Subject: welding robot arm for our rental cells

We rent out arc welding cells to small steel shops and pay for every repair ourselves. We need our own six-axis arc welding robot arm, complete with torch and wire feeder, at 1,000 a year. Our own cabinet (three-phase 200 V) and welding supply stay as they are.

The arm must carry 4 kg at its tool flange and reach 1,411 mm from its first axis to the wrist centre. The three main axes should reach 180°/s and the wrist axes 350°/s. It must swing through 300° on its base and turn the torch a full 360° without stopping, for pipe work. We want it back on a taught point within 0.1 mm either way. It must not drop when the power fails.

Our pedestals have M16 threads on a 300 mm square, and the base may be 420 mm wide. Feeder and torch included, it may weigh 180 kg, and we place it by hoist. The flange must take our other tools: eight M4 on a 58 mm circle, a 50 mm pilot recess and a 4 mm dowel. We weld at 300 A, 60% duty, with 1.2 mm wire and standard M6 × 28 mm contact tips.

The cells are dusty and full of spatter. Most of our repair bills come from torch cables that catch on clamps and from torches driven into the work. A knocked torch should stop the robot and return to its place without new teaching. One fitter with hand tools should change the torch cable or the whole wrist on site within an hour. Cells also stand unplugged for up to a year, and must still know their position afterwards.

The arm should cost us no more than €9,500 to make. It will be built by a machining and assembly shop that buys its castings. The shop cannot heat treat large aluminium parts, and there is no money for permanent moulds for the big ones.

## Design

**What the arm has to hold**

The worst static case is the arm stretched level. I estimate 15 kg for the lower arm, 29 kg for the elbow with its drives and feeder, 9 kg for the forearm and 7 kg for wrist and torch. With the 4 kg payload, the second axis (J2) holds 9.81 × (4 × 1.45 + 7 × 1.4 + 9 × 1.0 + 29 × 0.65 + 15 × 0.3) = 470 N m. The elbow axis (J3) holds about 9.81 × (4 × 0.87 + 7 × 0.82 + 9 × 0.42 + 29 × 0.07) = 147 N m. The welding current is 300 × √0.6 = 232 A in its heating effect.

**Dividing up the reach**

J2 stands 160 mm ahead of J1. The lower arm is 580 mm long, the forearm axis lies 200 mm above J3, and the wrist centre is 640 mm along it. That gives 160 + 580 + √(640² + 200²) = 1,410.5 mm.

The J3 motor could sit at the shoulder and work through a parallel link. Placed at the elbow instead, its 5.5 kg costs J2 only 5.5 × 9.81 × 0.58 = 31 N m. The link would add pivots to grease and would limit how far the elbow folds, so the motor sits on J3.

**Keeping the torch cable off the clamps**

A cable slung outside the arm needs a loop for every wrist movement, and that loop is what catches. I run it through the forearm's roll axis (J4), along an open scoop and down through the tool flange.

A forked wrist, mirrored about this cable, would be 2 × 135 = 270 mm wide and would shut the cable in. I hold the wrist from the right side only. The forearm becomes a beam about 56 mm wide and 93 mm high, and the cable stays within reach. The price is an open nose that carries the wrist's whole load past one step, so that step has a 20 mm root radius.

The cable is about 19 mm across and 958 mm long. The wire liner lies on its axis, with gas hoses and twelve 6 mm² leads laid up round it. J4 and J6 together twist it by 155 + 205 = 360° each way. I expect its stiffest part to bear about 425°, which must be tested.

**Six drives**

| Axis | Motor and reduction | Rated torque | Speed |
|---|---|---|---|
| J1 | 550 W, gears and hollow cycloidal, 120:1 | 245 N m | 210°/s |
| J2 | 1,200 W, cycloidal, 119:1 | 540 N m | 210°/s |
| J3 | 550 W, cycloidal, 126:1 | 245 N m | 210°/s |
| J4 | 400 W, belt and hollow strain wave, 71:1 | 22 N m | 420°/s |
| J5 | 100 W, belt and hollow strain wave, 90:1 | 19.7 N m | 420°/s |
| J6 | 100 W, strain wave and gears, 50:1 | 3.7 N m | 600°/s |

J2 gives 5.7 × 119 × 0.8 = 543 N m against 470. J1 carries no weight moment. About 65 kg m² at full stretch and 660 N m of peak torque give 10 rad/s², or full speed in 0.37 s.

The cable's bore sets the size of J4. A size 17 unit bears 22 N m, but its 19 mm bore would not pass the cable and a liner. The size 40 unit has a 46 mm bore, enough for a liner that passes the cable's 28 mm fitting beside the forearm's wires. The unit drags by up to 0.9 N m, so the drive gives (1.27 × 48/34 × 0.98 − 0.9) × 50 × 0.85 = 36 N m. I rate it at 22 and keep the rest for cold grease.

J5 is the tight one. Its drive gives (0.32 × 27/24 × 0.98 − 0.06) × 80 × 0.85 = 19.9 N m, rated at 19.7. I estimate that wrist, torch and payload ask for 18.6.

J6 is limited by its gearbox: 2.2 × 95/57 = 3.7 N m. A 4 kg tool may therefore sit 3.7 / (4 × 9.81) = 94 mm off the axis, less a little for friction in gears and seal. Its gears have 0.04 mm of backlash on a 47.5 mm radius. At the contact tip, 96 mm off the axis, that is 0.08 mm in all, or 0.04 either way. A set screw adjusts the gears at their tightest place.

The reducers' own bearings carry J1 to J5, and a crossed roller bearing carries the flange on J6. Nine M10 screws on a 90 mm circle hold the lower arm. At only 30 kN each they grip 9 × 30 × 0.15 × 45 = 1,820 N m, against a peak of 1,029.

**Iron below, aluminium above**

Base and turret are cast iron, since no motor lifts them. From the lower arm outwards the links are aluminium A356. I expect the elbow housing's casting to weigh about 8 kg. In iron, 2.7 times as dense, it would gain 14 kg and ask 14 × 9.81 × 0.65 = 89 N m more of J2, which has 70 to spare.

At 1,000 a year, sand casting needs patterns but no permanent moulds. The four loaded aluminium castings come from the foundry in T6, because the shop cannot treat them. Their walls have draft and their seats have 3 mm of stock. Flat covers and brackets are laser-cut steel, which needs no dies. Only the small cap over the J6 motor is moulded.

**A torch that gives way**

Sensing a crash from motor current alone would still leave a rigid neck to bend. I put a spring-loaded seat under the flange, with six cones on six balls. The spring presses with about 7.0 N/mm × 33.5 mm = 234 N. Tilting over two balls, 24 mm from the centre, takes 5.7 N m, or 22 N at the contact tip 258 mm below. Either of two switches then stops the robot. The torch can lift 9 mm or tilt 10.7°, and the cones draw it back.

**Wires, hoses and grease**

Power, signal, welding and gas lines enter at the back of the base and rise through J1's lined bore. Twelve thin leads, 72 mm² in all, carry the welding current there, because one thick conductor would resist the twist. Plug pairs at the elbow and in the forearm part the wiring, so the wrist comes off with its own harness.

A 4 Ah cell feeds the encoders at 0.2 mA while the supply is off: 4 / 0.0002 = 20,000 hours. Grease passes through each cycloidal reducer from an inlet on the motor's side to an outlet in its output face.

**Putting it together and taking it apart**

The J1 reducer goes into the turret, and both go onto the base. J2, the lower arm and the preassembled elbow follow, then forearm and wrist. The harnesses go in next, and then all the covers but the belt cover, which is already on the elbow. The shock sensor is closed and tried on the bench. The torch cable has one fitting at the feeder and one at the torch. Three eye bolts on the turret are there for the slings, but a safe way to lift the robot is still to be worked out.

**Check against the brief**

- Payload 4 kg, centred on the flange's face: met on J1 to J3 by the sums above, and on J6, whose axis it lies on; J4 and J5 to be tested. With the torch on, J5 has 1.1 N m in hand, so the load's centre may stand only 1.1 / (4 × 9.81) = 28 mm beyond the flange.
- Reach: met, 1,410.5 mm, which rounds to 1,411.
- Speeds: met, 210°/s against 180 and at least 420°/s against 350, below the motors' top speeds of 5,000 and 6,500 rpm.
- Travel: met by the joints, 340° at the base for the 300° asked and 410° at the torch for 360°; the cables' twist is to be tested.
- Return within 0.1 mm: to be tested; J6 backlash alone takes 0.04.
- Power failure: every motor has a spring-closed brake; holding to be tested.
- Pedestal and flange: met; the base has holes for M16 on a 300 mm square and is 368 mm wide, of 420 allowed, and the flange has eight M4 on 58 mm, a 50 mm recess and a 4 mm dowel.
- Mass: met, 159 kg with feeder and torch, under the limit of 180.
- Supply: the six motors are 200 V types; running them from the present cabinet is to be tested.
- Hoist: missed; three M10 eye bolts take the slings, but at rest the lower arm leans over the right-hand eye and blocks its sling, and with 60 kg of arm above the eyes the robot could tip. A lifting pose or new places for the eyes must be worked out before release, with all slings free and the centre of gravity between them; the model has neither yet.
- Welding: current density is 3.2 A/mm² in the leads and 3.1 in the neck; heating to be tested. Wire and tip are the standard ones.
- Cable clear of clamps: it bows to about 88 mm above the forearm's axis at rest; the ends of travel are to be tested. The gas hose and the welding cable still hang in loops behind and beside the arm; their sweep must be worked out before release, and clips or a guard added where they can reach a clamp.
- Dust and spatter: lip seals close J1, J4 and J6, and covers close both belts; to be tested.
- Knocked torch: missed at full speed, where J1 needs 210 × 0.37 / 2 = 39° to stop, or 0.96 m at full reach, and the tip yields only 258 × sin 10.7° = 48 mm from the side and 9 mm end on. The cabinet's stop circuit cuts the motors off at once. It must therefore be set so that after a knock the motors brake the arm first, and so that the torch stays below 0.25 m/s near work and clamps, where moves then take longer. Of the 9 mm, braking takes 0.25² / (2 × 10 × 1.41) = 2.2 mm and leaves 6.8 / 250 = 0.027 s to react; whether the present cabinet manages both is to be tested, and the buyer has yet to agree to the settings. Failing that, the sensor needs more travel. How truly the cones bring the torch back to its taught place is also to be tested.
- One-hour repairs: to be tested.
- A year unplugged: met by calculation with a new cell, which lasts 2.3 unplugged years in all.
- €9,500: not costed; a priced parts list is needed before release. Sand castings, laser-cut covers, bought drives and one motor type for J1 and J3 serve it.

Some weak spots stay open. J4, J6 and the far end of J5 have no hard stop, so only the controller protects the cable there; stops must be added, with a trailing piece on J6, which turns more than once round. The foot of the turret's cheek, the elbow's neck and the wedge between the wrist's gear rooms are thick and hard to feed; the first castings must be sectioned. Chills may leave hard skin in the iron, to be checked before tapping.

design.py (build123d, millimetres) builds the pieces and their assembly, and ends with product, the parts list, where each made piece names the folder of its shop programs. Its other words: bodies: what moves as one, the first standing still; joins: how the copies of a body hold; joints: a tree, each at 0 in the pose drawn; stops: copies that meet at the end of a range; couples: gears, screws, belts and cables; followers: pushed along until they touch; springs: their two ends; order: each copy with the way it comes from, and how far; show: about six seconds of the product at work; stands: false if it is held, hung or bolted down; mounted: what a wall, door or bench holds; yearly: how many are made in a year; spec: the ratings, loads, sizes and flows of such a product; drives: what moves each axis; tools: tool points with their payload; harnesses: wires and cables with their ends, holds and runs, cut to length. Part 1 of 6:

FILE: design.py
"""Six-axis arc welding robot with a through-arm torch cable: 4 kg payload, 1,411 mm reach."""

import math
from collections import namedtuple
from functools import cache

from build123d import *


# Each link has its own frame: x forward, y to the robot's left, z up with the lower arm upright and the forearm level.
# A feature faces a "way" such as "+Z", lies at a level on that axis, and is placed by the other two coordinates.

# ---------------------------------------------------------------- kinds of feature
PITCH = {3: 0.5, 4: 0.7, 5: 0.8, 6: 1, 8: 1.25, 10: 1.5, 12: 1.75, 16: 2}  # ISO 261
CLEARANCE = {3: 3.4, 4: 4.5, 5: 5.5, 6: 6.6, 8: 9, 10: 11, 16: 18}  # ISO 273
HEAD = {3: 5.5, 4: 7, 5: 8.5, 6: 10, 8: 13, 10: 16, 16: 24}  # ISO 4762
HEX_KEY = {3: 2.5, 4: 3, 5: 4, 6: 5, 8: 6, 10: 8, 16: 14}
WASHER = {5: (5.3, 10, 1), 6: (6.4, 12, 1.6), 8: (8.4, 16, 1.6), 10: (10.5, 20, 2)}  # ISO 7089: bore, outside, thickness
LOCK_NUT, THIN_NUT = (6.2, 4.7), (2.5, 2.5)  # M5 to ISO 7040 and ISO 4035: height in all and of the flats
DRAFT = 1.5  # on cast walls, degrees
STOCK, COVER_STOCK = 3, 4  # on cast faces that are machined
LEAD_IN = 0.5  # chamfer at seats and spigots
SLIP = 0.04  # a spigot is this much under its seat
TIGHT = 0.06  # a piece that is pressed in is this much over its seat
DOWEL_SLOT = 1  # a dowel that shares its joint with a pilot or a second dowel stands in a slot this much longer
LIP = 0.06  # a seal's lip is drawn this much into its shaft

Holes = namedtuple("Holes", "name way level points d depth kind pitch sink", defaults=("drill", 0, 0))  # kind: drill, flat, ream, flat ream, tap, tap through; sink: a 90 degree mouth
Bore = namedtuple("Bore", "name way level centre d height cored fit island lead_in", defaults=(0, False, 0, True))  # level is its floor
Flat = namedtuple("Flat", "name way level span height corner", defaults=(STOCK + 2, 10))  # a milled face
Servo = namedtuple("Servo", "watts torque frame length cap flange pilot spigot circle screw shaft reach key grams")
Cycloid = namedtuple("Cycloid", "flange body output length seat thick tail")
Wave = namedtuple("Wave", "flange thick body depth face length bore shaft output hub pilot dowel")
Strip = namedtuple("Strip", "thick radius width legs bends holes")  # holes: leg, along it, across, diameter


class Bolts(namedtuple("Bolts", "m length grip points")):
    """A set of ISO 4762 screws, with the holes that they need."""

    def through(self, way, level):
        """Clearance holes in the piece whose joint face lies at level."""
        return Holes(f"M{self.m} clearance holes", way, level + sign(way) * self.grip, self.points, CLEARANCE[self.m], self.grip)

    def sunk(self, way, level, depth):
        """Counterbores for the heads."""
        return Holes(f"M{self.m} counterbores", way, level + sign(way) * (self.grip + depth), self.points, HEAD[self.m] + 1, depth, "flat")

    def tapped(self, way, level, wall=0):
        """Blind threads, or threads right through a wall."""
        depth = wall or math.ceil(self.length - self.grip + 2 * PITCH[self.m])
        return Holes(f"M{self.m} threads", way, level, self.points, self.m, depth, "tap through" if wall else "tap", PITCH[self.m])

    def about(self, centre, turn=0):
        c, s = math.cos(math.radians(turn)), math.sin(math.radians(turn))
        return self._replace(points=[(centre[0] + u * c - v * s, centre[1] + u * s + v * c) for u, v in self.points])


class Dowels(namedtuple("Dowels", "d length points")):
    """A set of ISO 2338 pins, which stand half in each of two pieces."""

    def reamed(self, way, level, depth=0):
        return Holes("dowel holes", way, level, self.points, self.d, depth or self.length / 2 + LEAD_IN, "ream")

    def slotted(self, way, level, along, depth=0):
        """A slot for the last pin, along the first (0) or the second (1) coordinate."""
        span = [centre + side * (self.d + (DOWEL_SLOT if k == along else SLIP)) / 2 for k, centre in enumerate(self.points[-1]) for side in (-1, 1)]
        depth = depth or self.length / 2 + LEAD_IN
        return Flat("dowel slot", way, level - sign(way) * depth, tuple(span), depth, self.d / 2)


def sign(way):
    return 1 if way[0] == "+" else -1


def mouth(name, way, level, centre, d):
    """The lead-in of a seat that is bored from the other side."""
    return Bore(name, way, level - sign(way) * LEAD_IN, centre, d, LEAD_IN, fit=True)


def grease_port(name, way, level, at, wall=0):
    """The thread for a plug, blind or right through a wall."""
    d, pitch, depth = GREASE_PORT
    return Holes(name, way, level, [at], d, wall or depth, "tap through" if wall else "tap", pitch)


def outlet_seat(way, level, at):
    return Holes("seat for the outlet's O-ring", way, level, [at], OUTLET_SEAL, O_RING_GROOVE[1], "flat")


def polar(radius, angle):
    return radius * math.cos(math.radians(angle)), radius * math.sin(math.radians(angle))


def circle(diameter, count, start=0.0):
    return [polar(diameter / 2, start + 360 * k / count) for k in range(count)]


def grid(us, vs):
    return [(u, v) for u in us for v in vs]


def oblong(u0, u1, v0, v1, r):
    """The four corner circles of a rounded rectangle."""
    return [(u0 + r, v0 + r, r), (u1 - r, v0 + r, r), (u1 - r, v1 - r, r), (u0 + r, v1 - r, r)]


def grown(outline, by):
    return [(u, v, r + by) for u, v, r in outline]


def belt_centres(teeth, small, large):
    """Distance between two pulleys for a belt of so many teeth."""
    free, step = BELT_PITCH * (teeth - (small + large) / 2), BELT_PITCH * (large - small) / (2 * math.pi)
    return (free + math.sqrt(free**2 - 8 * step**2)) / 4


# ---------------------------------------------------------------- axes
AXIS, SIDES = (0, 0), ("+X", "+Y", "-X", "-Y")
SHOULDER = (160, 430)  # J2, ahead of J1 and above the floor
ARM_LENGTH = 580  # J2 to J3
ELBOW_RISE = 200  # J3 to J4
FOREARM_LENGTH = 640  # J3 to the wrist centre, along J4
WRIST_LENGTH = 200  # wrist centre to the tool flange
POSE = {"J1": -8, "J2": -37, "J3": 25, "J4": 0, "J5": -4, "J6": 0}  # J2, J3 and J5 count forward and down
TRAVEL = {"J1": (-170, 170), "J2": (-90, 155), "J3": (-180, 82), "J4": (-155, 155), "J5": (-225, 45), "J6": (-205, 205)}
# Each axis has reamed zeroing holes in both its links: a pin (J3, J6) or a setting block joins them in the home pose.

# ---------------------------------------------------------------- motors, reducers and belts
# 2,900 W in all; the large motors run to 5,000 rpm and the small ones to 6,500
J1_MOTOR = J3_MOTOR = Servo(550, 2.6, 130, 110, 24, 12, 110, 5, 145, 8, 22, 55, 6, 5500)
J2_MOTOR = Servo(1200, 5.7, 130, 138, 24, 12, 110, 5, 145, 8, 22, 55, 6, 7500)
J4_MOTOR = Servo(400, 1.27, 60, 108, 18, 6, 50, 3, 70, 4, 14, 30, 5, 1800)
J5_MOTOR = Servo(100, 0.32, 60, 54, 12, 6, 50, 2.5, 70, 4, 8, 16, 3, 790)  # flat type
J6_MOTOR = Servo(100, 0.32, 40, 82, 18, 5, 30, 2.5, 46, 4, 8, 25, 3, 600)
SOCKET_BOXES = {J1_MOTOR: (64, 32, 23), J2_MOTOR: (64, 32, 23), J4_MOTOR: (44, 22, 17)}  # on the motors that stand in the open: width, gap between the two sockets, power socket
SOCKET_BOX_HEIGHT, SOCKET_BOX_LENGTH, SOCKET_RISE = 8, 30, 12
J2_REDUCER = Cycloid(159, 135, 118, 65.5, 22, 22, 20)  # Fine Cyclo DA25 class
J3_REDUCER = Cycloid(133, 113, 94, 62, 22, 20, 2)  # RV-25N class
J4_REDUCER = Wave(175, 14, 140, 40, 30, 79, 46, 55, 118, 64, 100, Dowels(4, 12, [polar(44, 15)]))  # hollow unit 40, for the torch cable to pass
J5_REDUCER = Wave(84, 7, 64, 28.5, 20, 56.5, 19, 24, 54, 32, 54, Dowels(3, 8, [polar(20, 15)]))  # hollow unit 17
WAVE_PILOT = 3  # an output reaches so far into the piece that it drives
J1_RATIO, J2_RATIO, J3_RATIO, J4_RATIO, J5_RATIO, J6_RATIO = 32.54, 119, 126, 50, 80, 30  # of the reducers alone
J1_MODULE, J1_PINION_TEETH, J1_GEAR_TEETH = 1.5, 29, 107
J6_MODULE, J6_PINION_TEETH, J6_GEAR_TEETH = 1, 57, 95
BACKLASH = {J1_MODULE: 0.04, J6_MODULE: 0.02}  # off each gear's teeth; the J6 pair's 0.04 is 3 minutes of arc, or 0.04 each way at the wire
BELT_PITCH, BELT_WIDTH, BELT_LAND, BELT_BACK = 5, 9, 0.57, 1.1  # HTD 5M; land and back count from the pitch line
GROOVE_WIDTH, GROOVE_DEPTH, PULLEY_FACE, PULLEY_RIM = 3.2, 2.2, 10, 1.5
J4_BELT = (94, 34, 48)  # teeth of belt, motor pulley and reducer pulley
J5_BELT = (178, 24, 27)
KEY_RISE = {3: 1.2, 5: 2, 6: 2.5}  # DIN 6885 keys above their shafts
KEYWAY = {3: 1.4, 5: 2.3, 6: 2.8}  # DIN 6885 depth in the hub
BIG_MOTOR_BOLTS = Bolts(8, 25, 12, circle(J1_MOTOR.circle, 4, 45))
O_RING_CORD, O_RING_GROOVE = 2, (2.7, 1.55)  # groove: wide, deep
GREASE_PORT = (10, 1, 10)  # M10 x 1 for a DIN 908 plug, and its depth
# Grease goes into each cycloidal reducer on the motor's side, through its gearing, and out of its output face.
GREASE_WAY, OUTLET_SEAL = 8, 16  # the way out of a carrier, and the seat of the O-ring round it
SEALING_RING = (10.2, 14, 1)  # DIN 7603
BUMPER_D, BUMPER_HEIGHT, BUMPER_STUD = 26, 18, 10
EYE_HEIGHT = 24

# ---------------------------------------------------------------- base and J1
BASE_RADIUS, BASE_HEIGHT, BASE_WALL = 170, 150, 7
DECK = (66, 80)  # underside and top
DECK_WEB, DECK_RIBS = (67, 82), range(-135, 136, 45)  # underside and top of the web round the deck, and the angles of the ribs under it
J1_STOP_AT, J1_STOP_LEVEL, J1_STOP_STUD = (-142, 0), 119, (16, 22)  # a urethane-sleeved pin, which yields before the turret's lug does
J1_LUG, J1_STOP_GAP = (110, 153, -10, 10), 5  # the lug runs 6 clear of the base's raw wall, and the pin passes so far under a milled face
TRUNK_D, BASE_CLIP_AT, BASE_CLIP_LEVEL = 20, [(-104, -38), (-104, 38)], 36
FOOT_RADIUS, FOOT_HEIGHT, ANCHOR_SQUARE = 34, 22, 300
ANCHORS = Bolts(16, 50, 20, grid(*[(-ANCHOR_SQUARE / 2, ANCHOR_SQUARE / 2)] * 2))
BOX_REAR, BOX_HALF, BOX_TOP = -260, 118, 163
LID_SPAN, SHEET = (-259, -179, -104, 104), 2
LID_BOLTS = Bolts(5, 10, SHEET, grid((-251, -187), (-96, 96)))
FLOOR_D, FLOOR_LEVEL, FLOOR_BOLTS = 296, 7, Bolts(4, 10, SHEET, circle(280, 4, 45))  # the cables' slack lies on this plate
PANEL_SPAN, PANEL, PLATE = (-110, 110, 6, 146), 4, 3
PANEL_BOLTS = Bolts(5, 12, PANEL, grid((-102, 102), (16, 76, 136)))
INLETS = {"power": (-58, 76), "signal": (0, 76), "weld": (58, 50), "gas": (58, 108)}  # on the connector plate
INLET_WIDTH, INLET_SIZES = 35, {"power": (86, 103), "signal": (65, 83)}  # heavy-duty housings 16 B and 10 B: length of the cut-out and between the screws
INLET_BOLTS = {name: Bolts(4, 8, 4, grid((-16, 16), (-apart / 2, apart / 2))) for name, (_, apart) in INLET_SIZES.items()}
WELD_INLET_D, GAS_INLET_D = 24.4, 14.4
EARTH_BOLT, BASE_EARTH, BASE_EARTH_LEVEL = Bolts(5, 10, WASHER[5][2], [AXIS]), (-29, 28), -248
J1_FLANGE, J1_BODY, J1_CARRIER, J1_BORE = 222, 182, 150, 66  # RV-50C class
J1_SEAT, J1_FLANGE_THICK, J1_TOP = 125, 22, 146
J1_INPUT_D, J1_GEAR_LEVEL, J1_GEAR_WIDTH = 98, 153, 12
J1_CARRIER_BOLTS = Bolts(10, 30, DECK[1] - DECK[0], circle(125, 9, 90))
J1_DRAIN, J1_DRAIN_LEVEL, J1_DRAIN_FACE = (0, -65), sum(DECK) / 2, -152  # the grease outlet lies between two screws, and is drilled out through the deck to the right side
J1_DRAIN_BEAD = 83  # the bead round the drain reaches in to this radius, where the deck is machined on both sides
J1_CASE_BOLTS = Bolts(8, 35, J1_FLANGE_THICK, circle(206, 8, 22.5))
J1_GEAR_BOLTS = Bolts(5, 16, 10, circle(84, 6))
J1_TUBE = (64, 56, 96, 5, 195)  # outside, bore, flange, its thickness, level of the top
J1_TUBE_LAND, J1_TUBE_GROOVE = 26, 18  # its pilot in the reducer's bore and the O-ring there, above the flange
J1_TUBE_BOLTS = Bolts(4, 12, J1_TUBE[3], circle(82, 4, 45))
J1_LINER = (J1_TUBE[1], 52, 62, 4, 137)  # it keeps the cables off the steel: outside, bore, flange, its thickness, length
J1_SEAL, J1_SEAL_LEVEL = (64, 80, 8), 182
J1_MOTOR_AT = (-J1_MODULE * (J1_PINION_TEETH + J1_GEAR_TEETH) / 2, 0)
J1_MOTOR_LEVEL, J1_PINION_HUB, J1_PINION_LENGTH, J1_SET_SCREW = 208, 38, 40, 28

# ---------------------------------------------------------------- turret and J2
TURRET_RADIUS, TURRET_RIM, TURRET_CEILING, TURRET_FLOOR, TURRET_WALL = 174, 152, 184, 195, 6
CHEEK_RADIUS, CHEEK_LEFT, CHEEK_SIDE, CHEEK_SEAM = 90, 36, -62, -86
TOWER_TOP = 347
TOWER_FOOT = [(30, -47, 13), (164, -47, 13), (164, 32, 13), (82, 118, 13), (42, 128, 13), (22, 50, 13)]
TOWER_HEAD = [(62, -47, 13), (213, -47, 13), (213, 32, 13), (98, 132, 13), (58, 142, 13), (52, 50, 13)]
BAY_REAR, BAY_FRONT, BAY_SIDE, BAY_INNER, BAY_TOP = -34, 145, -182, 52, 300
BAY_WINDOW = (-18, 129, 211, 284)
BAY_COVER_SPAN = (-31, 142, 198, 297)
BAY_BOLTS = Bolts(4, 10, PLATE, grid((-24, 55, 135), (205, 290)))
STEP = [(136, 62, 22), (108, 104, 22), (66, 134, 22), (26, 146, 22), (34, 90, 22)]
STEP_TOP, POST_AT, POST_TOP = 266, (58, 146), 350
EYES = [(POST_TOP, POST_AT), (BAY_TOP + 2, (35, -150)), (TURRET_FLOOR + 4, (-102, 110))]  # three slings surround the centre of gravity, clear of the motors' plugs
TIE_POSTS = [(18, -72, 272), (98, -72, 252)]  # slotted webs in the bay, for the harness and for the welding leads
FRONT_PAD, FRONT_PAD_HOLES = 214, [(-42, 283), (0, 283)]
J2_STOP_AT, J2_STOP_LEVEL, J2_STOP_WALL = (-130, 255), 151, 10
J2_BACK_STOP_AT, J2_BACK_STOP_LEVEL = (-16, -130), 345
J1_GREASE, J2_GREASE = (TURRET_FLOOR - 1, (-18, 76)), (72, (-16, SHOULDER[1]))  # inlets: level and place
HARNESS_EXIT, MOTOR_EXIT, J1_EXIT, WELD_EXIT = (90, -152), (-4, 18), (-140, 250), (110, 240)  # cable holes
HARNESS_D, WELD_D, BASE_WELD_D, HOSE_D, WRIST_BUNDLE_D, J6_BUNDLE_D = 16, 20, 15, 8, 6, 5  # bores of clips and grommets, a little under their bundles
HOSE_EXIT, HOSE_EXIT_LEVEL = (100, 320), 41
GROMMETS = {"Harness": (28, HARNESS_D), "Welding cable": (32, WELD_D + 3), "Motor lead": (28, 12), "Hose": (14, HOSE_D), "Forearm lead": (20, WRIST_BUNDLE_D)}  # hole and bore
GROMMET_HOLE, BARB = GROMMETS["Harness"][0], 0.5
J2_OUTPUT = -95  # the face that carries the lower arm
J2_SEAT = J2_OUTPUT + J2_REDUCER.length - J2_REDUCER.seat
J2_CASE_BOLTS = Bolts(6, 35, J2_REDUCER.thick, circle(147, 16, 11.25))
J2_OUTPUT_BOLTS = Bolts(10, 30, 14, circle(90, 9, 90))
BOARD_SIZE, BOARD_CORNER, BOARD_THICK, BOARD_AT, STANDOFF = (56, 46), 2, 1.6, (16, 240), 10
BOARD_BOLTS = Bolts(3, 6, BOARD_THICK, grid((-23, 23), (-18, 18)))
CELL_D, CELL_LENGTH, CELL_CLIP_AT = 18.5, 50.5, (78, 246)
CABLE_BRACKET = Strip(4, 4, 30, (34, 51), (90,), [(0, 8, 0, 5.5), (0, 21, 0, 5.5), (1, 36, 0, 5.5)])
BRACKET_BOLTS = Bolts(5, 14, CABLE_BRACKET.thick, [(along, 0) for leg, along, _, _ in CABLE_BRACKET.holes if leg == 0])
TURRET_BRACKET_AT = (85, 277)
CLIP_WIDTH, CLIP_BAND, CLIP_TAB = 14, 2.5, 2
CLIP_BOLT, SHEET_CLIP_BOLT = Bolts(5, 10, CLIP_TAB, [AXIS]), Bolts(5, 14, CLIP_TAB, [AXIS])  # in castings, and through sheet into lock nuts

# ---------------------------------------------------------------- lower arm and J3
ARM_HUBS = (90, 76)  # radii at J2 and J3
ARM_INNER, ARM_TOP_INNER, ARM_OUTER = -88, -52, -171
# along the arm; outer and inner side; back and front; edge radii outside and inside
ARM_ROWS = [
    (0, -120, -85, -90, 90, 7, 3), (50, -138, -85, -81, 81, 7, 3), (100, -165, -88, -67, 67, 6, 7), (145, -174, -92, -59, 59, 5, 13),
    (220, -174, -94, -55, 55, 5, 17), (330, -174, -92, -54, 54, 5, 17), (430, -173, -86, -54, 54, 5, 16), (470, -164, -74, -55, 55, 5, 12),
    (505, -141, -54, -60, 60, 6, 6), (545, -110, -50, -70, 70, 7, 3), (580, -92, -50, -76, 76, 7, 3),
]
CHANNEL_ROWS = [
    (30, -200, -113, -50, 50, 5, 8), (80, -200, -108, -50, 50, 5, 8), (145, -200, -102, -44, 44, 5, 10), (220, -200, -103, -41, 41, 5, 11),
    (430, -200, -96, -40, 40, 5, 11), (490, -200, -82, -42, 42, 5, 9), (560, -200, -83, -41, 41, 5, 8),
]
ARM_RIBS, ARM_RIB_LEVEL, ARM_RIB_THICK = (215, 415), -130, 14  # for clips and earth studs; with their draft they are thinner than the walls that feed them
ARM_BAYS, ARM_BRACE_LEVEL = (125, 215, 315, 415, 495), -125  # crossed ribs against twist
ARM_EARTHS = grid([27], ARM_RIBS)
ARM_COVER_SPAN = (-52, 52, 165, 440)
ARM_COVER_BOLTS = Bolts(4, 10, PLATE, grid((-46, 46), (175, 260, 345, 430)))
ARM_WELD_CLIPS, ARM_CLIP_TURNS, ELBOW_CLIP_TURN = (215, 325), (0, 45), 30  # the clips on both sides of J3 point into the welding cable's loop
J3_STOP_AT, J3_STOP_LEVEL = (-98, 478), 57
J3_ZERO = 75  # from the axis to the zeroing holes
J3_OUTPUT = -67
J3_SEAT = J3_OUTPUT + J3_REDUCER.length - J3_REDUCER.seat
J3_CASE_BOLTS = Bolts(5, 30, J3_REDUCER.thick, circle(123, 16, 11.25))
J3_OUTPUT_BOLTS = Bolts(8, 25, 13, circle(70, 9, 90))

# ---------------------------------------------------------------- elbow housing and J4
NECK_RADIUS, NECK_SEAM, NECK_FACE, NECK_TOP = 84, -50, 5, 86
ELBOW_REAR, ELBOW_FRONT, ELBOW_RADIUS, ELBOW_SIDE, ELBOW_UNDER, ELBOW_TOP = 78, 150, 108, -150, 90, 300
ROLL_AXIS = (0, ELBOW_RISE)
LOBE_ANGLE, LOBE_RADIUS, J4_CENTRES = -32, 49, belt_centres(*J4_BELT)
LOBE = (polar(J4_CENTRES, LOBE_ANGLE)[0], ELBOW_RISE + polar(J4_CENTRES, LOBE_ANGLE)[1])
ELBOW_OUTLINE = [(-146, 96, 8), (-117, 80, -8), (-96, 80, 12), (20, 88, 20), (*LOBE, LOBE_RADIUS), (135, 202, -25), (*ROLL_AXIS, ELBOW_RADIUS + 1), (-142, 286, 12)]
CABLE_BOX_REAR, ELBOW_WALL = 60, 8
ELBOW_ENTRY, ELBOW_EXIT, FOREARM_EXIT, ELBOW_PLUG = (102, -128), (-43, 273), (-72, 243), (118, -122)  # cable holes
ELBOW_CLIP, ELBOW_CLIP_LEVEL = (90, -72), 303
ELBOW_EARTHS, ELBOW_EARTH_LEVEL = [(121, 128), (108, 266)], -107  # in the cable box
ELBOW_WINDOW = (74, 134, 106, 280)
ELBOW_COVER_SPAN, ELBOW_COVER_HEIGHT, COVER_WALL = (61, 146, 92, 296), 14, 4
ELBOW_COVER_BOLTS = Bolts(5, 14, 5, grid((68, 139), (99, 289)))
ELBOW_BRACKET_AT, ELBOW_BRACKET_BOLTS = (81, 130), BRACKET_BOLTS._replace(length=16)
J3_LUG = (34, -30)
J3_GREASE = (-82, (-9, 0))  # inlet
RING_RADIUS, RING_RIM, RING_HEIGHT = 106, 25, 41
RING_BOLTS = Bolts(6, 35, RING_RIM - 1, circle(190, 8, 22.5))
RING_VENTS, RING_NIPPLE = Bolts(4, 6, 0, [polar(81, a) for a in (163, 197)]), 17.5  # screws in the grease outlets, and the level of the inlet
RING_VENT_LEVEL, RING_ROOM = 28, 21
RING_RIBS, RING_RIB_WIDTH, RING_RIB_TOP = 4, 8, 34  # on its front, which stays as cast
ELBOW_LUG, ELBOW_LUG_BOLT = (-119, -110, 150, 196), Bolts(4, 8, 0, [(155, 168)])
J4_SEAL = (120, 140, 8)
J4_CASE_BOLTS = Bolts(6, 25, J4_REDUCER.thick, circle(158, 12))
J4_OUTPUT_BOLTS = Bolts(6, 12, 5, circle(88, 12))
J4_PULLEY_BOLTS = Bolts(4, 10, 6, circle(55, 6))
J4_HUB_THICK, J4_HUB_SPIGOT = 14, (108, 3)
J4_BELT_LEVEL, MOTOR_PLATE = 89.5, 4
BELT_COVER_SEAM = (40, 54)  # the cover ends so far before the motor, and is twice so wide there; it comes off with the belt tight
BELT_COVER_BOLTS = Bolts(4, 10, PLATE, [(-58, 0), (0, 58), (0, -58), (70, 49), (70, -49)])
J4_PLATE_BOLTS = Bolts(4, 14, PLATE + MOTOR_PLATE, [(-28, -44), (41, 0), (7, 40)])
J4_MOTOR_BOLTS = Bolts(4, 10, J4_MOTOR.flange, circle(J4_MOTOR.circle, 4, 45))
J4_LINER = (44, 40, 70, 5, 122)  # outside, bore, flange, its thickness, length
J4_LINER_BOLTS = Bolts(3, 8, J4_LINER[3], circle(58, 3, 60))
TENSION_SLOT = 3  # a motor plate slides this far

# ---------------------------------------------------------------- forearm and J5
FOREARM_ROOT = ELBOW_FRONT + J4_REDUCER.face + J4_HUB_THICK
ROOT_RADIUS, TUBE_RADIUS, HUB_RADIUS = 68, 57, 47
ROOT_HOLES = [polar(ROOT_RADIUS - 4.5, angle) for angle in (-52, -38, 38, 52)]  # two pairs in the root's flange
# along the forearm; right and left side; bottom and top; edge radii right and left
FOREARM_ROWS = [
    (219, -133, 59, -68, 62, 7, 57), (250, -133, 58, -68, 62, 7, 57), (278, -133, 42, -67, 62, 7, 46), (304, -133, 10, -65, 61, 7, 30),
    (330, -133, -26, -60, 60, 7, 18), (365, -133, -52, -53, 58, 8, 13), (420, -133, -69, -47, 54, 10, 12), (490, -133, -77, -44, 49, 14, 11),
    (565, -134, -78, -44, 47, 22, 7), (640, -135, -77, -47, 47, 30, 3),
]
FOREARM_ROOM_ROWS = [
    (224, -128, -49, -63, 50, 3, 3), (290, -128, -49, -62, 50, 3, 3), (325, -128, -69, -56, 52, 3, 5), (360, -128, -79, -49, 52, 4, 5),
    (410, -128, -83, -43, 49, 5, 6), (480, -128, -83, -39, 44, 9, 6), (560, -130, -83, -39, 42, 17, 4), (600, -131, -92, -40, 41, 21, 3),
    (640, -131, -94, -40, 40, 24, 3),
]
SCOOP_ROWS = [
    (246, -36, 38, -38, 38, 33, 33), (282, -36.5, 80, -50, 41, 33, 33), (325, -60, 100, -68, 47, 34, 33), (370, -74, 100, -84, 52, 36, 33),
    (430, -77, 100, -90, 58, 40, 33), (520, -74, 100, -90, 66, 44, 33),
]
FOREARM_SIDE, FOREARM_SEAM, J5_SEAT = -135, -76, -68
FOREARM_COVER = [(228, -82, 8), (305, -50, 40), (392, -84, -40), (510, -30, 8), (510, 28, 8), (350, 44, 8), (228, 48, 8)]
FOREARM_WINDOW = [(229, -59, 4), (305, -43, 20), (392, -84, -52), (496, -21, 6), (496, 19, 6), (345, 32, 8), (229, 36, 4)]
FOREARM_COVER_BOLTS = Bolts(4, 10, 4, [(229, 48), (229, -80), (348, 46), (338, -60), (410, 41), (410, -38), (510, 28), (510, -30)])
FOREARM_CROWN, FOREARM_COVER_HEIGHT = [(243, -66, 12), (303, -47, 30), (392, -84, -52), (492, -17, 12), (492, 17, 12), (342, 29, 12), (243, 33, 12)], 8
FOREARM_STEP_HEIGHT, FOREARM_STEP = 1.5, [(244, -65, 11), (303, -46, 29), (350, -32, 6), (350, 30, 6), (244, 32, 11)]  # the crown steps up over the motor
FOREARM_BOLTS = Bolts(6, 20, 10, circle(56, 8, 22.5))
GUIDE = (70, 42, 12, 246)  # black cable guide: outside, bore, length, level of its face
GUIDE_SCREW = (GUIDE[3] - GUIDE[2] / 2, GUIDE[0] / 2 - 3, 12)  # its M5 set screw: place, level of the tip, length
NOSE_START, NOSE_SEAM, NOSE_GAP = 522, -108, 1  # the cover over the J5 pulley
NOSE_ROOT = 20  # radius at the root of the cover's step, where the open nose bears the wrist
NOSE_BOLTS = Bolts(4, 16, 9, [(575, 36), (575, -36), (676, -7)])
J5_SLOPE, J5_CENTRES = 4.2, belt_centres(*J5_BELT)
BEND_AXIS = (FOREARM_LENGTH, 0)
J5_MOTOR_AT = (FOREARM_LENGTH - polar(J5_CENTRES, J5_SLOPE)[0], -polar(J5_CENTRES, J5_SLOPE)[1])
J5_MOTOR_LEVEL, J5_BELT_LEVEL = -107, -116.5
J5_MOTOR_FLOOR, J5_MOTOR_RECESS = -48, (36, 32)  # cored behind the motor: level, half length and half height
J5_ENCODER_FLOOR, J5_ENCODER_POCKET, J5_ENCODER_CORNER = -40, (23, 20), 19  # milled, as the cap comes closer than a raw face holds
J5_PLATE = [(-26, -26, 5), (42, -24, 7), (42, 39, 7), (-24, 39, 7)]
J5_PLATE_BOLTS = Bolts(4, 10, MOTOR_PLATE, [(-20, 39), (39, 39), (39, -24)])  # the last one's head stands clear of the belt's back
J5_MOTOR_BOLTS = Bolts(4, 10, J5_MOTOR.flange, circle(J5_MOTOR.circle, 4, 45))
J5_CASE_BOLTS = Bolts(3, 14, J5_REDUCER.thick, circle(74, 12))
J5_OUTPUT_BOLTS = Bolts(3, 10, 6, circle(40, 12))
J5_PULLEY_BOLTS = Bolts(3, 8, 4, circle(25.5, 6))
J5_LINER = (17, 14, 33, 2, 72)  # it ends deep in the pulley's well, which leaves the wires room to bend
J5_LINER_BOLTS = Bolts(3, 6, J5_LINER[3], circle(25, 2))
J5_STOP_AT, J5_STOP_LEVEL = (560, -6), -78
FOREARM_CLIPS, FOREARM_CLIP_LEVEL = [(322, 12), (470, -20)], -93
FOREARM_EARTHS = [(394, -19), (416, -19)]  # on the clips' level
# The wrist's wires are clipped on a strip that climbs between the belt's spans and covers the pulley; a bell mouth in it leads them into the liner
WIRE_GUARD, WIRE_GUARD_HEAD = Strip(1.5, 3, 26, (44, 28, 26), (30, -30), [(0, 10, -7, 5.5), (0, 34, -7, 5.5), (2, 26, 0, 28.5)]), 46
WIRE_GUARD_BOLTS = Bolts(5, 12, WIRE_GUARD.thick, [(along, across) for leg, along, across, _ in WIRE_GUARD.holes if leg == 0])
BELL_BARB, BELL_GROOVE, BELL_DEPTH = 29.2, (1.6, 0.4), 12.5  # it snaps into the guard: across its barb, its groove's width and depth, and how far it reaches in
BELL_SLIT = 3.2  # on the side away from the wires; it closes as the barb passes

# ---------------------------------------------------------------- wrist and J6
WRIST_SIDE, WRIST_INNER, WRIST_FRONT, WRIST_REAR = -56, -32, 46, -40
J5_OUTPUT = J5_SEAT + J5_REDUCER.face
WRIST_COVER, WRIST_COVER_HEIGHT = [(-22, -110, 12), (24, -110, 12), (0, 0, 44)], 12
WRIST_COVER_BOLTS = Bolts(3, 10, 4, [(0, 39), (35, -50), (-34, -50), (30, -112), (-28, -112)])
J6_CENTRES = J6_MODULE * (J6_PINION_TEETH + J6_GEAR_TEETH) / 2
J6_DRIVE = (-J6_CENTRES, 0)
GEAR_CASE = [(*AXIS, 61), (*J6_DRIVE, 40)]
CASE_TOP, CASE_CROWN, CASE_SEAT, LID_THICK = -153, -147, -187, 11
J6_BEARING, J6_BEARING_LEVEL = (50, 80, 13), -170
J6_GEAR_LEVEL, J6_GEAR_WIDTH = -186, 8
J6_SEAL = (70, 90, 10)
CLAMP_RING = (71, 99, 6)
CLAMP_GAP = 0.4  # the bearing stands so far out of its seat, so that the ring bears on it and not on the casting; its screws take 2 N m
COLLAR = (46, 56, 22, 72)  # black cable collar: spigot, outside, height, foot
COLLAR_BOLTS = Bolts(3, 8, 4, circle(64, 4, 45))
CABLE_BOOT = (38, 34, 29, 59)  # rubber, in the collar: foot, top, bore, height
CLAMP_BOLTS = Bolts(4, 25, 19, circle(90, 8, -22.5)[:6])
LOCK_RING = (48, 1, 60, 5)  # thread, pitch, outside, thickness
GEAR_LID_BOLTS = Bolts(3, 12, 6, [polar(56, a) for a in (-120, -60, 0, 60, 120)] + [(-J6_CENTRES - 25, side * 25) for side in (-1, 1)])
GEAR_LID_DOWELS, J6_ZERO = Dowels(3, 8, circle(112, 2, 90)), polar(50.5, 30)
FLANGE_BORE, FLANGE_PILOTS, FLANGE_DOWEL = 40, (50, 68), Dowels(4, 12, [polar(29, 22.5)])
TOOL_BOLTS = Bolts(4, 10, 3, circle(58, 8))
GEARHEAD = (50, 6, 44, 25, 30, 10)  # flange, its thickness, body, height, pilot, shaft
GEARHEAD_BOLTS = Bolts(3, 12, GEARHEAD[1], grid((-21, 21), (-21, 21)))
GEARHEAD_SPIGOT, GEARHEAD_PLAY = 10, 0.4  # it slides in its seat, and a set screw sets the backlash at the gears' tightest place before its screws are tightened
MESH_SCREW_LEVEL, MESH_SCREW_LENGTH = CASE_TOP - 6.5, 12
J6_GREASE_SCREW, J6_GREASE = Bolts(4, 6, 0, [AXIS]), [("+Y", 50, (30, -173)), ("+Y", 56, (-18, -178)), ("-Y", -52, (30, -173))]  # they shut the gear room's grease holes: way, level, place
J6_PINION_LENGTH, J6_PINION_HUB = 21, 22
J6_PINION_BOLT = Bolts(4, 10, 1.5, [AXIS])
J6_PLATE_SPAN, J6_PLATE_THICK = (-27, 27, -50, 37), 6
J6_PLATE_BOLTS = Bolts(3, 8, 2.5, circle(38, 4))
J6_MOTOR_BOLTS = Bolts(4, 10, J6_MOTOR.flange, circle(J6_MOTOR.circle, 4, 45))
CAP_SPAN, CAP_HEIGHT, CAP_WALL = (-27, 27, -40, 27), 108, 2.5
CAP_BOLTS = Bolts(3, 10, 4, [(0, -45), (0, 32)])
CAP_NOTCH, CAP_GROMMET = (-26, 7.5), (12, J6_BUNDLE_D + 1)  # the grommet's groove and bore

# ---------------------------------------------------------------- shock sensor and torch, from the tool flange down
MOUNT_D, MOUNT_THICK, MOUNT_FLOOR = 110, 12, -7.5
MOUNT_BORE, SENSOR_LID_BORE = 47, 50  # both are earthed, and stay clear of the live plug when the torch is knocked aside
SENSOR_D, SENSOR_BORE, SENSOR_TOP, SENSOR_FLOOR, SENSOR_END = 92, 70, MOUNT_FLOOR - SHEET, -47, -53
SENSOR_CIRCLE = 82
SENSOR_BOLTS, SENSOR_DOWEL = Bolts(4, 30, 23, circle(SENSOR_CIRCLE, 4, 45)), Dowels(4, 12, [polar(SENSOR_CIRCLE / 2, 112.5)])
SENSOR_LID_BOLTS = Bolts(3, 8, SHEET, circle(SENSOR_CIRCLE, 4))  # the lid keeps the spring in when the sensor is off the robot
BALL_D, BALL_SEATS, BALL_LEVEL = 8, circle(56, 6, 30), SENSOR_FLOOR - 0.8  # pressed home in reamed pockets
BALL_LIP = 0.5  # a ring punch stakes each pocket's rim so far up its ball
PISTON_D, PISTON_LEVEL, PISTON_TOP, PISTON_HUB = 67, -45.5, -40, 36
BALL_SEAT_D = round(BALL_D * math.sqrt(2) - 2 * (PISTON_LEVEL - BALL_LEVEL), 2)  # cones of 90 degrees, which draw the piston back to its place
GUIDE_PIN, GUIDE_HOLE = Dowels(4, 20, [polar(26, 240)]), 8.5  # it keeps the lifted cones over their balls
KNOCK, TILT, STOP_D = 9, 10.7, 45  # the torch lifts or tilts so far, until its cover's spigot meets the housing
SPRING = (66.5, 4, 1.5, 64)  # outside, wire, active coils, free length: it gives at 240 N end on, or 6 N m from the side
SWITCHES, SWITCH_TRAVEL, SWITCH_HEIGHT = circle(48, 2), 0.8, 11  # a tilt of 0.7 degrees any way opens one of the two
BUSH_D, BUSH_FLANGE = 28, 3
TORCH_BODY_D, TORCH_BODY_TOP, TORCH_BODY_END = 22, -29, -104
TORCH_KEY, TORCH_KEY_LEVEL, TORCH_KEY_FOOT = (4, 10), -57, 7.5  # two ceramic pins, bonded in, through piston and bush into the body: diameter and length
COVER_TOP, COVER_SHOULDER, COVER_FLOOR, COVER_END = SENSOR_END - KNOCK, -70, -82, -116
COVER_DS, BOOT_SEAT, BOOT_BORE = (69, 52), 64, 61  # at its shoulder and its end, and under the rubber boot, which it stretches
NUT_TOP, NUT_END, NUT_D, GRIP_END = -96, -114, 26, -124  # the neck's nut lies wholly in its insulating grip
NECK_D, NECK_START, NECK_STRAIGHT, NECK_BEND, NECK_ANGLE, NECK_TAIL = 16, -96, 48, 80, 35, 84
CONDUCTOR_D, CONDUCTOR_WALL, JACKET_WALL = 12, 2.5, 1  # a copper conductor, an insulating sleeve and a dead jacket
JACKET_START, JACKET_SHORT, SOCKET_DEPTH = NUT_END - 4, 15, 11  # the jacket ends 4 short of live metal at both ends
NECK_COLLAR = (20, 5)  # the nut draws it against the torch body, which passes the welding current
NECK_PINS = Dowels(2, 8, [polar(8, side * 75) for side in (-1, 1)])  # the neck goes in at one angle only
NOZZLE_D, NOZZLE_LENGTH, TIP_HOLDER_LENGTH = 23, 72, 38
TIP_LENGTH, TIP_STUD = 28, 8  # the standard M6 x 28 contact tip, whose length takes in its stud; it ends 1 proud of the nozzle
HOLDER_THREAD, NOZZLE_THREAD, NOZZLE_STOP, HOLDER_STOP = 10, 14, 2, 12  # both of pitch 1, on the neck's end, and the levels of their shoulders
INSERT_D, NOZZLE_SEAT, INSULATOR_END, RUN_OUT = 17, 20, 14, 2  # the insert is knurled, and draws the insulator on by a shoulder
NOZZLE_START, NOZZLE_GRIP, NOZZLE_GAP, NOZZLE_BORE = -15, 12, 0.3, 18  # only the nozzle's coolest end bears on the insulator; ahead of it air lies between them
DIMPLE, DIMPLE_LEVEL = (4, 0.8), NOZZLE_START + NOZZLE_GRIP / 2  # the nozzle is crimped into four pockets of the insulator, so that it can neither turn nor slide: diameter and depth
SPATTER_GUARD = (12.2, 19.8, 3)  # a ceramic ring between the arc and the insulator: bore, outside, thickness
HOLDER_START, HOLDER_BORE, GAS_HOLE_LEVEL = 4, (6, 20), 21  # the gas passes the liner in it: diameter and depth
LINER_D, LINER_BORE, LINER_TOP = 4, 1.6, -36
# The torch cable is a torsion cable: the wire liner lies on its axis, and thin gas hoses and welding leads are laid up round it in two layers. It has a fixed fitting at each end.
CORE_LINER_D, CORE_HOSE_D, CORE_HOSES = 4.5, 4, circle(10, 3)
FERRULE = (28, 20, 12)  # the crimp for the leads: outside, bore, depth
PLUG_LENGTH, PLUG_NOSE = 20, 14  # the torch's fitting ends under the flange, so that the torch tilts freely
POWER_PIN, PIN_LENGTH, PIN_SCREW = (16, 22), 44, 8  # the feeder's fitting: its pin's diameter and length, its body's length, and that of the M6 screw that clamps it

# ---------------------------------------------------------------- wire feeder
FEEDER_BRACKET = Strip(5, 8, 54, (46, 36, 128), (90, -90), [(0, 10, -16, 6.6), (0, 10, 16, 6.6), (0, 28, -16, 6.6), (0, 28, 16, 6.6), (2, 22, -16, 10), (2, 116, -16, 10), (2, 22, 16, 10), (2, 116, 16, 10), (2, 60, 6, 5)])
FEEDER_FOOT = (58, -22)  # where the bracket starts on the neck
FEEDER_BRACKET_BOLTS = Bolts(6, 16, FEEDER_BRACKET.thick, [(along, across) for leg, along, across, _ in FEEDER_BRACKET.holes if leg == 0])
INSULATOR, FEEDER_PAD = (16, 2, 9.7), 3  # bushes pass right through the shelf into a pad, and keep the feeder off the arm: flange, its thickness, spigot
FEEDER_BOLTS = Bolts(6, 20, FEEDER_BRACKET.thick + FEEDER_PAD + INSULATOR[1] + WASHER[6][2], [(along, across) for leg, along, across, d in FEEDER_BRACKET.holes if leg == 2 and d > 5])
SHELF_BUNDLE_D, SHELF_CLIP_BOLT = 14, Bolts(5, 8, CLIP_TAB + 2 * WASHER[5][2], [AXIS])  # two washers keep its tip off the pad
FEEDER_OUTLET, FEEDER_MOTOR = -8, (38, 292, 60)  # the motor's centre and diameter
FEEDER_ROLLS, FEEDER_TERMINAL, FEEDER_SOCKET, FEEDER_GAS, FEEDER_KNOCK = (-56, -98), (-27, -14), (-60, 175), (26, 226), (26, 232)
WIRE_D, ROLL_D, ROLL_GROOVE = 1.2, 30, 0.7  # with their rims together the two V grooves leave 1.0, so the wire lifts the upper roll by 0.3
DRIVE_ROLL_LEVEL = round(ELBOW_RISE - WIRE_D / math.sqrt(2) - ROLL_D / 2 + ROLL_GROOVE, 2)
PRESSURE_ROLL_LEVEL, PRESSURE_PIVOT, PRESSURE_SPRING = DRIVE_ROLL_LEVEL + ROLL_D, -20, (244, 256)  # each arm's pivot from its roll, and the ends of its spring
GUARD_LEVEL, GUARD_BOLTS = -20, Bolts(4, 8, SHEET, grid([-27], (178, 208)))


# ---------------------------------------------------------------- modelling helpers
def direction(way):
    return Vector(*[sign(way) * (axis == way[1]) for axis in "XYZ"])


def point(way, level, at=AXIS):
    u, v = at
    return Vector(*{"X": (level, u, v), "Y": (u, level, v), "Z": (u, v, level)}[way[1]])


def plane(way, level, at=AXIS):
    return Plane(point(way, level, at), x_dir=(0, 1, 0) if way[1] == "X" else (1, 0, 0), z_dir=direction(way))


def seat(way, level, at=AXIS, turn=0):
    return plane(way, level, at).location * Rot(0, 0, turn)


def outlined(way, level, outline):
    """A face whose edge runs anticlockwise round circles (u, v, radius) on their tangents; a negative radius is a hollow."""
    normals = []
    for (u0, v0, r0), (u1, v1, r1) in zip(outline, outline[1:] + outline[:1]):
        normals.append(math.atan2(v1 - v0, u1 - u0) - math.acos((r0 - r1) / math.hypot(u1 - u0, v1 - v0)))

    def on(c, angle):
        return point(way, level, (c[0] + c[2] * math.cos(angle), c[1] + c[2] * math.sin(angle)))

    edges = []
    for k, c in enumerate(outline):
        come, go = normals[k - 1], normals[k]
        sweep = (go - come) % math.tau if c[2] > 0 else -((come - go) % math.tau)
        if c[2]:
            edges.append(Edge.make_three_point_arc(on(c, come), on(c, come + sweep / 2), on(c, go)))
        edges.append(Edge.make_line(on(c, go), on(outline[(k + 1) % len(outline)], go)))
    return Face(Wire(edges))


def prism(way, level, height, outline, draft=0.0, edge=0.0):
    """An outline drawn out along way, with draft, and with its far edge rounded."""
    near = outlined(way, level, outline)
    if draft:
        far = outlined(way, level + sign(way) * height, grown(outline, -height * math.tan(math.radians(draft))))
        solid = Solid.make_loft([near.outer_wire(), far.outer_wire()], ruled=True)
    else:
        solid = Solid.extrude(near, direction(way) * height)
    return solid.fillet(edge, solid.faces().sort_by(Axis((0, 0, 0), direction(way)))[-1].edges()) if edge else solid


def pad(way, level, height, outline, draft=0.0, edge=0.0, mode=Mode.ADD):
    add(prism(way, level, height, outline, draft, edge), mode=mode)


def eased(profile):
    """A half section (radius, height) with the corners that carry a third number chamfered by it."""
    points = []
    for k, (r, z, *size) in enumerate(profile):
        for r1, z1, *_ in (profile[k - 1], profile[(k + 1) % len(profile)]) if size else ():
            step = size[0] / math.hypot(r1 - r, z1 - z)
            points.append((r + (r1 - r) * step, z + (z1 - z) * step))
        if not size:
            points.append((r, z))
    return points


def spun(profile, place=Location()):
    section = Face(Wire.make_polygon([(r, 0, z) for r, z in eased(profile)]))
    return Solid.revolve(section, 360, Axis.Z).transform_shape(Matrix(place.wrapped.Transformation()))


def turned(profile, place=Location(), mode=Mode.ADD):
    add(spun(profile, place), mode=mode)


def ring(bore, outside, z0, z1, edge=0.0):
    """The half section of a ring or disc."""
    inner, outer = (edge,) * bool(edge and bore), (edge,) * bool(edge)
    return [(bore / 2, z0, *inner), (outside / 2, z0, *outer), (outside / 2, z1, *outer), (bore / 2, z1, *inner)]

def boss(way, level, height, at, d, edge=0.0, mode=Mode.ADD):
    """A cast boss with draft."""
    top = d / 2 - height * math.tan(math.radians(DRAFT))
    solid = spun([(0, 0), (d / 2, 0), (top, height), (0, height)], seat(way, level, at))
    add(solid.fillet(edge, solid.faces().sort_by(Axis((0, 0, 0), direction(way)))[-1].edges()) if edge else solid, mode=mode)


def block(x0, x1, y0, y1, z0, z1, mode=Mode.ADD):
    with Locations(((x0 + x1) / 2, (y0 + y1) / 2, (z0 + z1) / 2)):
        Box(x1 - x0, y1 - y0, z1 - z0, mode=mode)


def drill_depth(holes):
    """How deep the full diameter is drilled."""
    return holes.depth + 3 * holes.pitch * (holes.kind == "tap")


def cutters(feature):
    """The metal that a machined feature takes away."""
    f = feature
    if isinstance(f, Flat):
        return [prism(f.way, f.level, f.height, oblong(*f.span, f.corner))]
    if isinstance(f, Bore):
        wall = [(f.d / 2, f.height - LEAD_IN)] * (f.height > LEAD_IN) + [(f.d / 2 + LEAD_IN, f.height)] if f.fit and f.lead_in else [(f.d / 2, f.height)]
        return [spun([(f.island / 2, 0), (f.d / 2, 0), *wall, (f.island / 2, f.height)], seat(f.way, f.level, f.centre))]
    core = round(f.d - f.pitch + 0.001, 1) / 2
    tip = [(0, -drill_depth(f)), (core, -drill_depth(f)), (core, -f.depth)] if f.kind == "tap" else [(0, -f.depth)]
    top = [(f.d / 2, (f.d - f.sink) / 2), (f.sink / 2, 0)] if f.sink else [(f.d / 2, 0)]
    return [spun([*tip, (f.d / 2, -f.depth), *top, (0, 0)], seat(f.way, f.level, at)) for at in f.points]


def machine(features):
    for feature in features:
        add(cutters(feature), mode=Mode.SUBTRACT, clean=False)


def round_end(row, radius, fall=0.0):
    """Rows that close a loft as a barrel about y, beyond this row; its first side falls in toward the tip."""
    s, y0, y1, b0, b1, r0, r1 = row
    turns = [math.radians(a) for a in (15, 30, 45, 58, 70, 78, 84)]
    return [(s + radius * math.sin(t), y0 + fall * (1 - math.cos(t)) ** 1.5, y1, b0 * math.cos(t), b1 * math.cos(t), r0 * math.cos(t) ** (1 if r0 > 10 else 0.5), r1) for t in turns]


def flowing(way, rows, count=36):
    """A smooth loft along X or Z through rounded sections, with draft from the middle plane."""
    steps = [math.hypot(b[0] - a[0], max(abs(v - u) for u, v in zip(a[1:5], b[1:5]))) for a, b in zip(rows, rows[1:])]
    rates = [[(v - u) / h for u, v in zip(a, b)] for a, b, h in zip(rows, rows[1:], steps)]
    slopes = [rates[0], *([2 * p * q / (p + q) if p * q > 0 else 0 for p, q in zip(a, b)] for a, b in zip(rates, rates[1:])), rates[-1]]
    lean, sections = math.tan(math.radians(DRAFT)), []
    for i in range(count):
        s, k = i * sum(steps) / (count - 1), 0
        while k < len(steps) - 1 and s > steps[k]:
            s, k = s - steps[k], k + 1
        t, h = s / steps[k], steps[k]
        level, y0, y1, b0, b1, r0, r1 = [
            (1 + 2 * t) * (1 - t) ** 2 * a + t * (1 - t) ** 2 * h * p + t * t * (3 - 2 * t) * b + t * t * (t - 1) * h * q
            for a, b, p, q in zip(rows[k], rows[k + 1], slopes[k], slopes[k + 1])
        ]
        r0, r1 = min(r0, 0.9 * b1), min(r1, 0.94 * b1)
        corners = [(y0, 0, 0), (y0 + r0 - lean * (b0 + r0), b0 + r0, r0), (y1 - r1 + lean * (b0 + r1), b0 + r1, r1),
                   (y1, 0, 0), (y1 - r1 - lean * (b1 - r1), b1 - r1, r1), (y0 + r0 + lean * (b1 - r0), b1 - r0, r0)]
        if way == "+Z":
            corners = [(b, y, r) for y, b, r in corners[::-1]]
        sections.append(outlined(way, level, corners).outer_wire())
    return Solid.make_loft(sections)


def gear_face(module, teeth, level):
    """Involute teeth of 20 degrees, the first one on x."""
    pitch, angle = module * teeth / 2, math.radians(20)
    base, root, tip = pitch * math.cos(angle), pitch - 1.25 * module, pitch + module

    def half(r):
        roll = math.acos(min(base / r, 1))
        return (math.pi * module / 2 - BACKLASH[module]) / (2 * pitch) + math.tan(angle) - angle - math.tan(roll) + roll

    def at(r, turn):
        return (r * math.cos(turn), r * math.sin(turn), level)

    edges, step = [], math.tau / teeth
    for turn in (k * step for k in range(teeth)):
        edges += [Edge.make_three_point_arc(*[at(r, turn - half(r)) for r in (root, pitch, tip)]),
                  Edge.make_three_point_arc(at(tip, turn - half(tip)), at(tip, turn), at(tip, turn + half(tip))),
                  Edge.make_three_point_arc(*[at(r, turn + half(r)) for r in (tip, pitch, root)]),
                  Edge.make_three_point_arc(at(root, turn + half(root)), at(root, turn + step / 2), at(root, turn + step - half(root)))]
    return Face(Wire(edges))


def keyway(bore, key, z0, z1):
    block(0, bore / 2 + KEYWAY[key], -key / 2, key / 2, z0, z1, Mode.SUBTRACT)


def hex_socket(across, level, depth):
    with BuildSketch(Plane.XY.offset(level)) as socket:
        RegularPolygon(across / 2, 6, major_radius=False)
    extrude(socket.sketch, -depth, mode=Mode.SUBTRACT)


def clip_reach(d):
    """From a P-clip's screw to the middle of its loop."""
    return d / 2 + CLIP_BAND + 6


def clip_loop(d):
    return seat("+Y", 0, (clip_reach(d), d / 2 + CLIP_BAND + 0.2))


def leg_frames(strip):
    """Where each straight leg of a bent strip starts, on its underside."""
    frames = [Location()]
    for length, angle in zip(strip.legs, strip.bends):
        pivot = strip.radius + strip.thick if angle > 0 else -strip.radius
        frames.append(frames[-1] * Pos(length, 0, pivot) * Rot(0, -angle, 0) * Pos(0, 0, -pivot))
    return frames


def bent(strip, head=0):
    """head: the diameter of a disc round the last leg's end."""
    frames = leg_frames(strip)
    with BuildPart() as part:
        if head:
            turned(ring(0, head, 0, strip.thick), frames[-1] * Pos(strip.legs[-1], 0, 0))
        for frame, length, angle in zip(frames, strip.legs, (*strip.bends, 0)):
            with Locations(frame):
                Box(length, strip.width, strip.thick, align=(Align.MIN, Align.CENTER, Align.MIN))
            if angle:
                with BuildSketch(Plane(frame * Pos(length, 0, strip.thick / 2) * Rot(0, 90, 0))):
                    Rectangle(strip.thick, strip.width)
                pivot = frame * Pos(length, 0, strip.radius + strip.thick if angle > 0 else -strip.radius)
                revolve(axis=Axis(pivot.position, (0, -angle, 0)), revolution_arc=abs(angle))
        for leg, along, across, d in strip.holes:
            with Locations(frames[leg] * Pos(along, across, strip.thick / 2)):
                Cylinder(d / 2, strip.thick, mode=Mode.SUBTRACT)
    return part.part


def finished(blank, features):
    """A casting or turned blank with its milled and drilled features."""
    with BuildPart() as part:
        add(blank)
        machine(features)
    return part.part


# ---------------------------------------------------------------- base
@cache
def base_skin():
    with BuildPart() as part:
        boss("+Z", -STOCK, BASE_HEIGHT + 2 * STOCK, AXIS, 2 * BASE_RADIUS)
        top = BOX_TOP + STOCK  # the connector box, with sloping shoulders
        pad("+X", BOX_REAR - STOCK, 160, [(-BOX_HALF, -STOCK, 0), (BOX_HALF, -STOCK, 0), (BOX_HALF - 12, top - 20, 8), (BOX_HALF - 13, top, 0), (13 - BOX_HALF, top, 0), (12 - BOX_HALF, top - 20, 8)])
        reach = math.hypot(*ANCHORS.points[0])
        foot = prism("+Z", -STOCK, FOOT_HEIGHT + STOCK, [(135, -46, 8), (reach, 0, FOOT_RADIUS), (135, 46, 8)], 3, 3)
        rib = Solid.make_loft([outlined("+Z", z, oblong(-75, end, -half, half, 3)).outer_wire() for z, end, half in ((12, 12, 6), (62, -58, 4))], ruled=True)
        for turn, side in ((45, 1), (135, -1), (225, 1), (315, -1)):
            add([Rot(0, 0, turn) * foot, Rot(0, 0, turn) * Pos(reach, side * (FOOT_RADIUS - 8), 0) * Rot(0, 0, -side * 14) * rib])
    return part.part


@cache
def base_rooms():
    """The reducer's room above the deck, and the cable way under it and through the box."""
    inside = BASE_RADIUS - BASE_WALL
    bead = spun([(0, J1_DRAIN_BEAD), (11, J1_DRAIN_BEAD), (11, 132), (15, 144), (15, BASE_RADIUS), (0, BASE_RADIUS)], seat("-Y", 0, (0, J1_DRAIN_LEVEL)))  # round the grease drain
    with BuildPart() as upper:
        turned([(0, DECK[1] + 6), (84, DECK[1] + 6), (90, DECK_WEB[1]), (inside - 2, DECK_WEB[1], 8), (inside - 4, BASE_HEIGHT + 25), (0, BASE_HEIGHT + 25)])
        pad("+Z", DECK[0], J1_STOP_LEVEL + 2 - DECK[0], [(-inside - 6, 0, 18), (*J1_STOP_AT, 18)], DRAFT, mode=Mode.SUBTRACT)  # block for the J1 stop
        add(bead, mode=Mode.SUBTRACT)
    with BuildPart() as lower:
        turned([(0, -25), (inside, -25), (inside - 2, DECK_WEB[0], 4), (86, DECK_WEB[0]), (80, DECK[0] - STOCK), (0, DECK[0] - STOCK)])
        rib = prism("+Y", -4, 8, [(88, DECK[1], 0), (92, DECK[0] - 8, 0), (inside + 2, 16, 0), (inside + 2, DECK[1], 0)])
        add([Rot(0, 0, turn) * rib for turn in DECK_RIBS], mode=Mode.SUBTRACT)
        add(bead, mode=Mode.SUBTRACT)
        pad("+Z", -25, BOX_TOP + 11, oblong(BOX_REAR + 14, -BASE_RADIUS - 2, BASE_WALL - BOX_HALF, BOX_HALF - BASE_WALL, 12), DRAFT, 5)
        pad("-X", -110, 80, oblong(-92, 92, -25, DECK[0] - 4, 10))
        pad("-X", BOX_REAR + 25, 50, oblong(-92, 92, 18, 134, 10))  # window behind the connector plate
        pad("+Z", BOX_TOP - 25, 50, oblong(LID_SPAN[0] + 18, LID_SPAN[1] - 12, -86, 86, 10))  # window under the lid
        for at in BASE_CLIP_AT:
            boss("-Z", DECK[1], DECK[1] - BASE_CLIP_LEVEL + 2, at, 18, mode=Mode.SUBTRACT)
        for at in FLOOR_BOLTS.points:
            boss("-Z", DECK[1], DECK[1] - FLOOR_LEVEL + 2, at, 14, mode=Mode.SUBTRACT)
        pad("+X", BASE_EARTH_LEVEL - 2, 12, [(BASE_EARTH[0], -STOCK, 9), (*BASE_EARTH, 8)], mode=Mode.SUBTRACT)  # earth lug
    return [upper.part, lower.part]
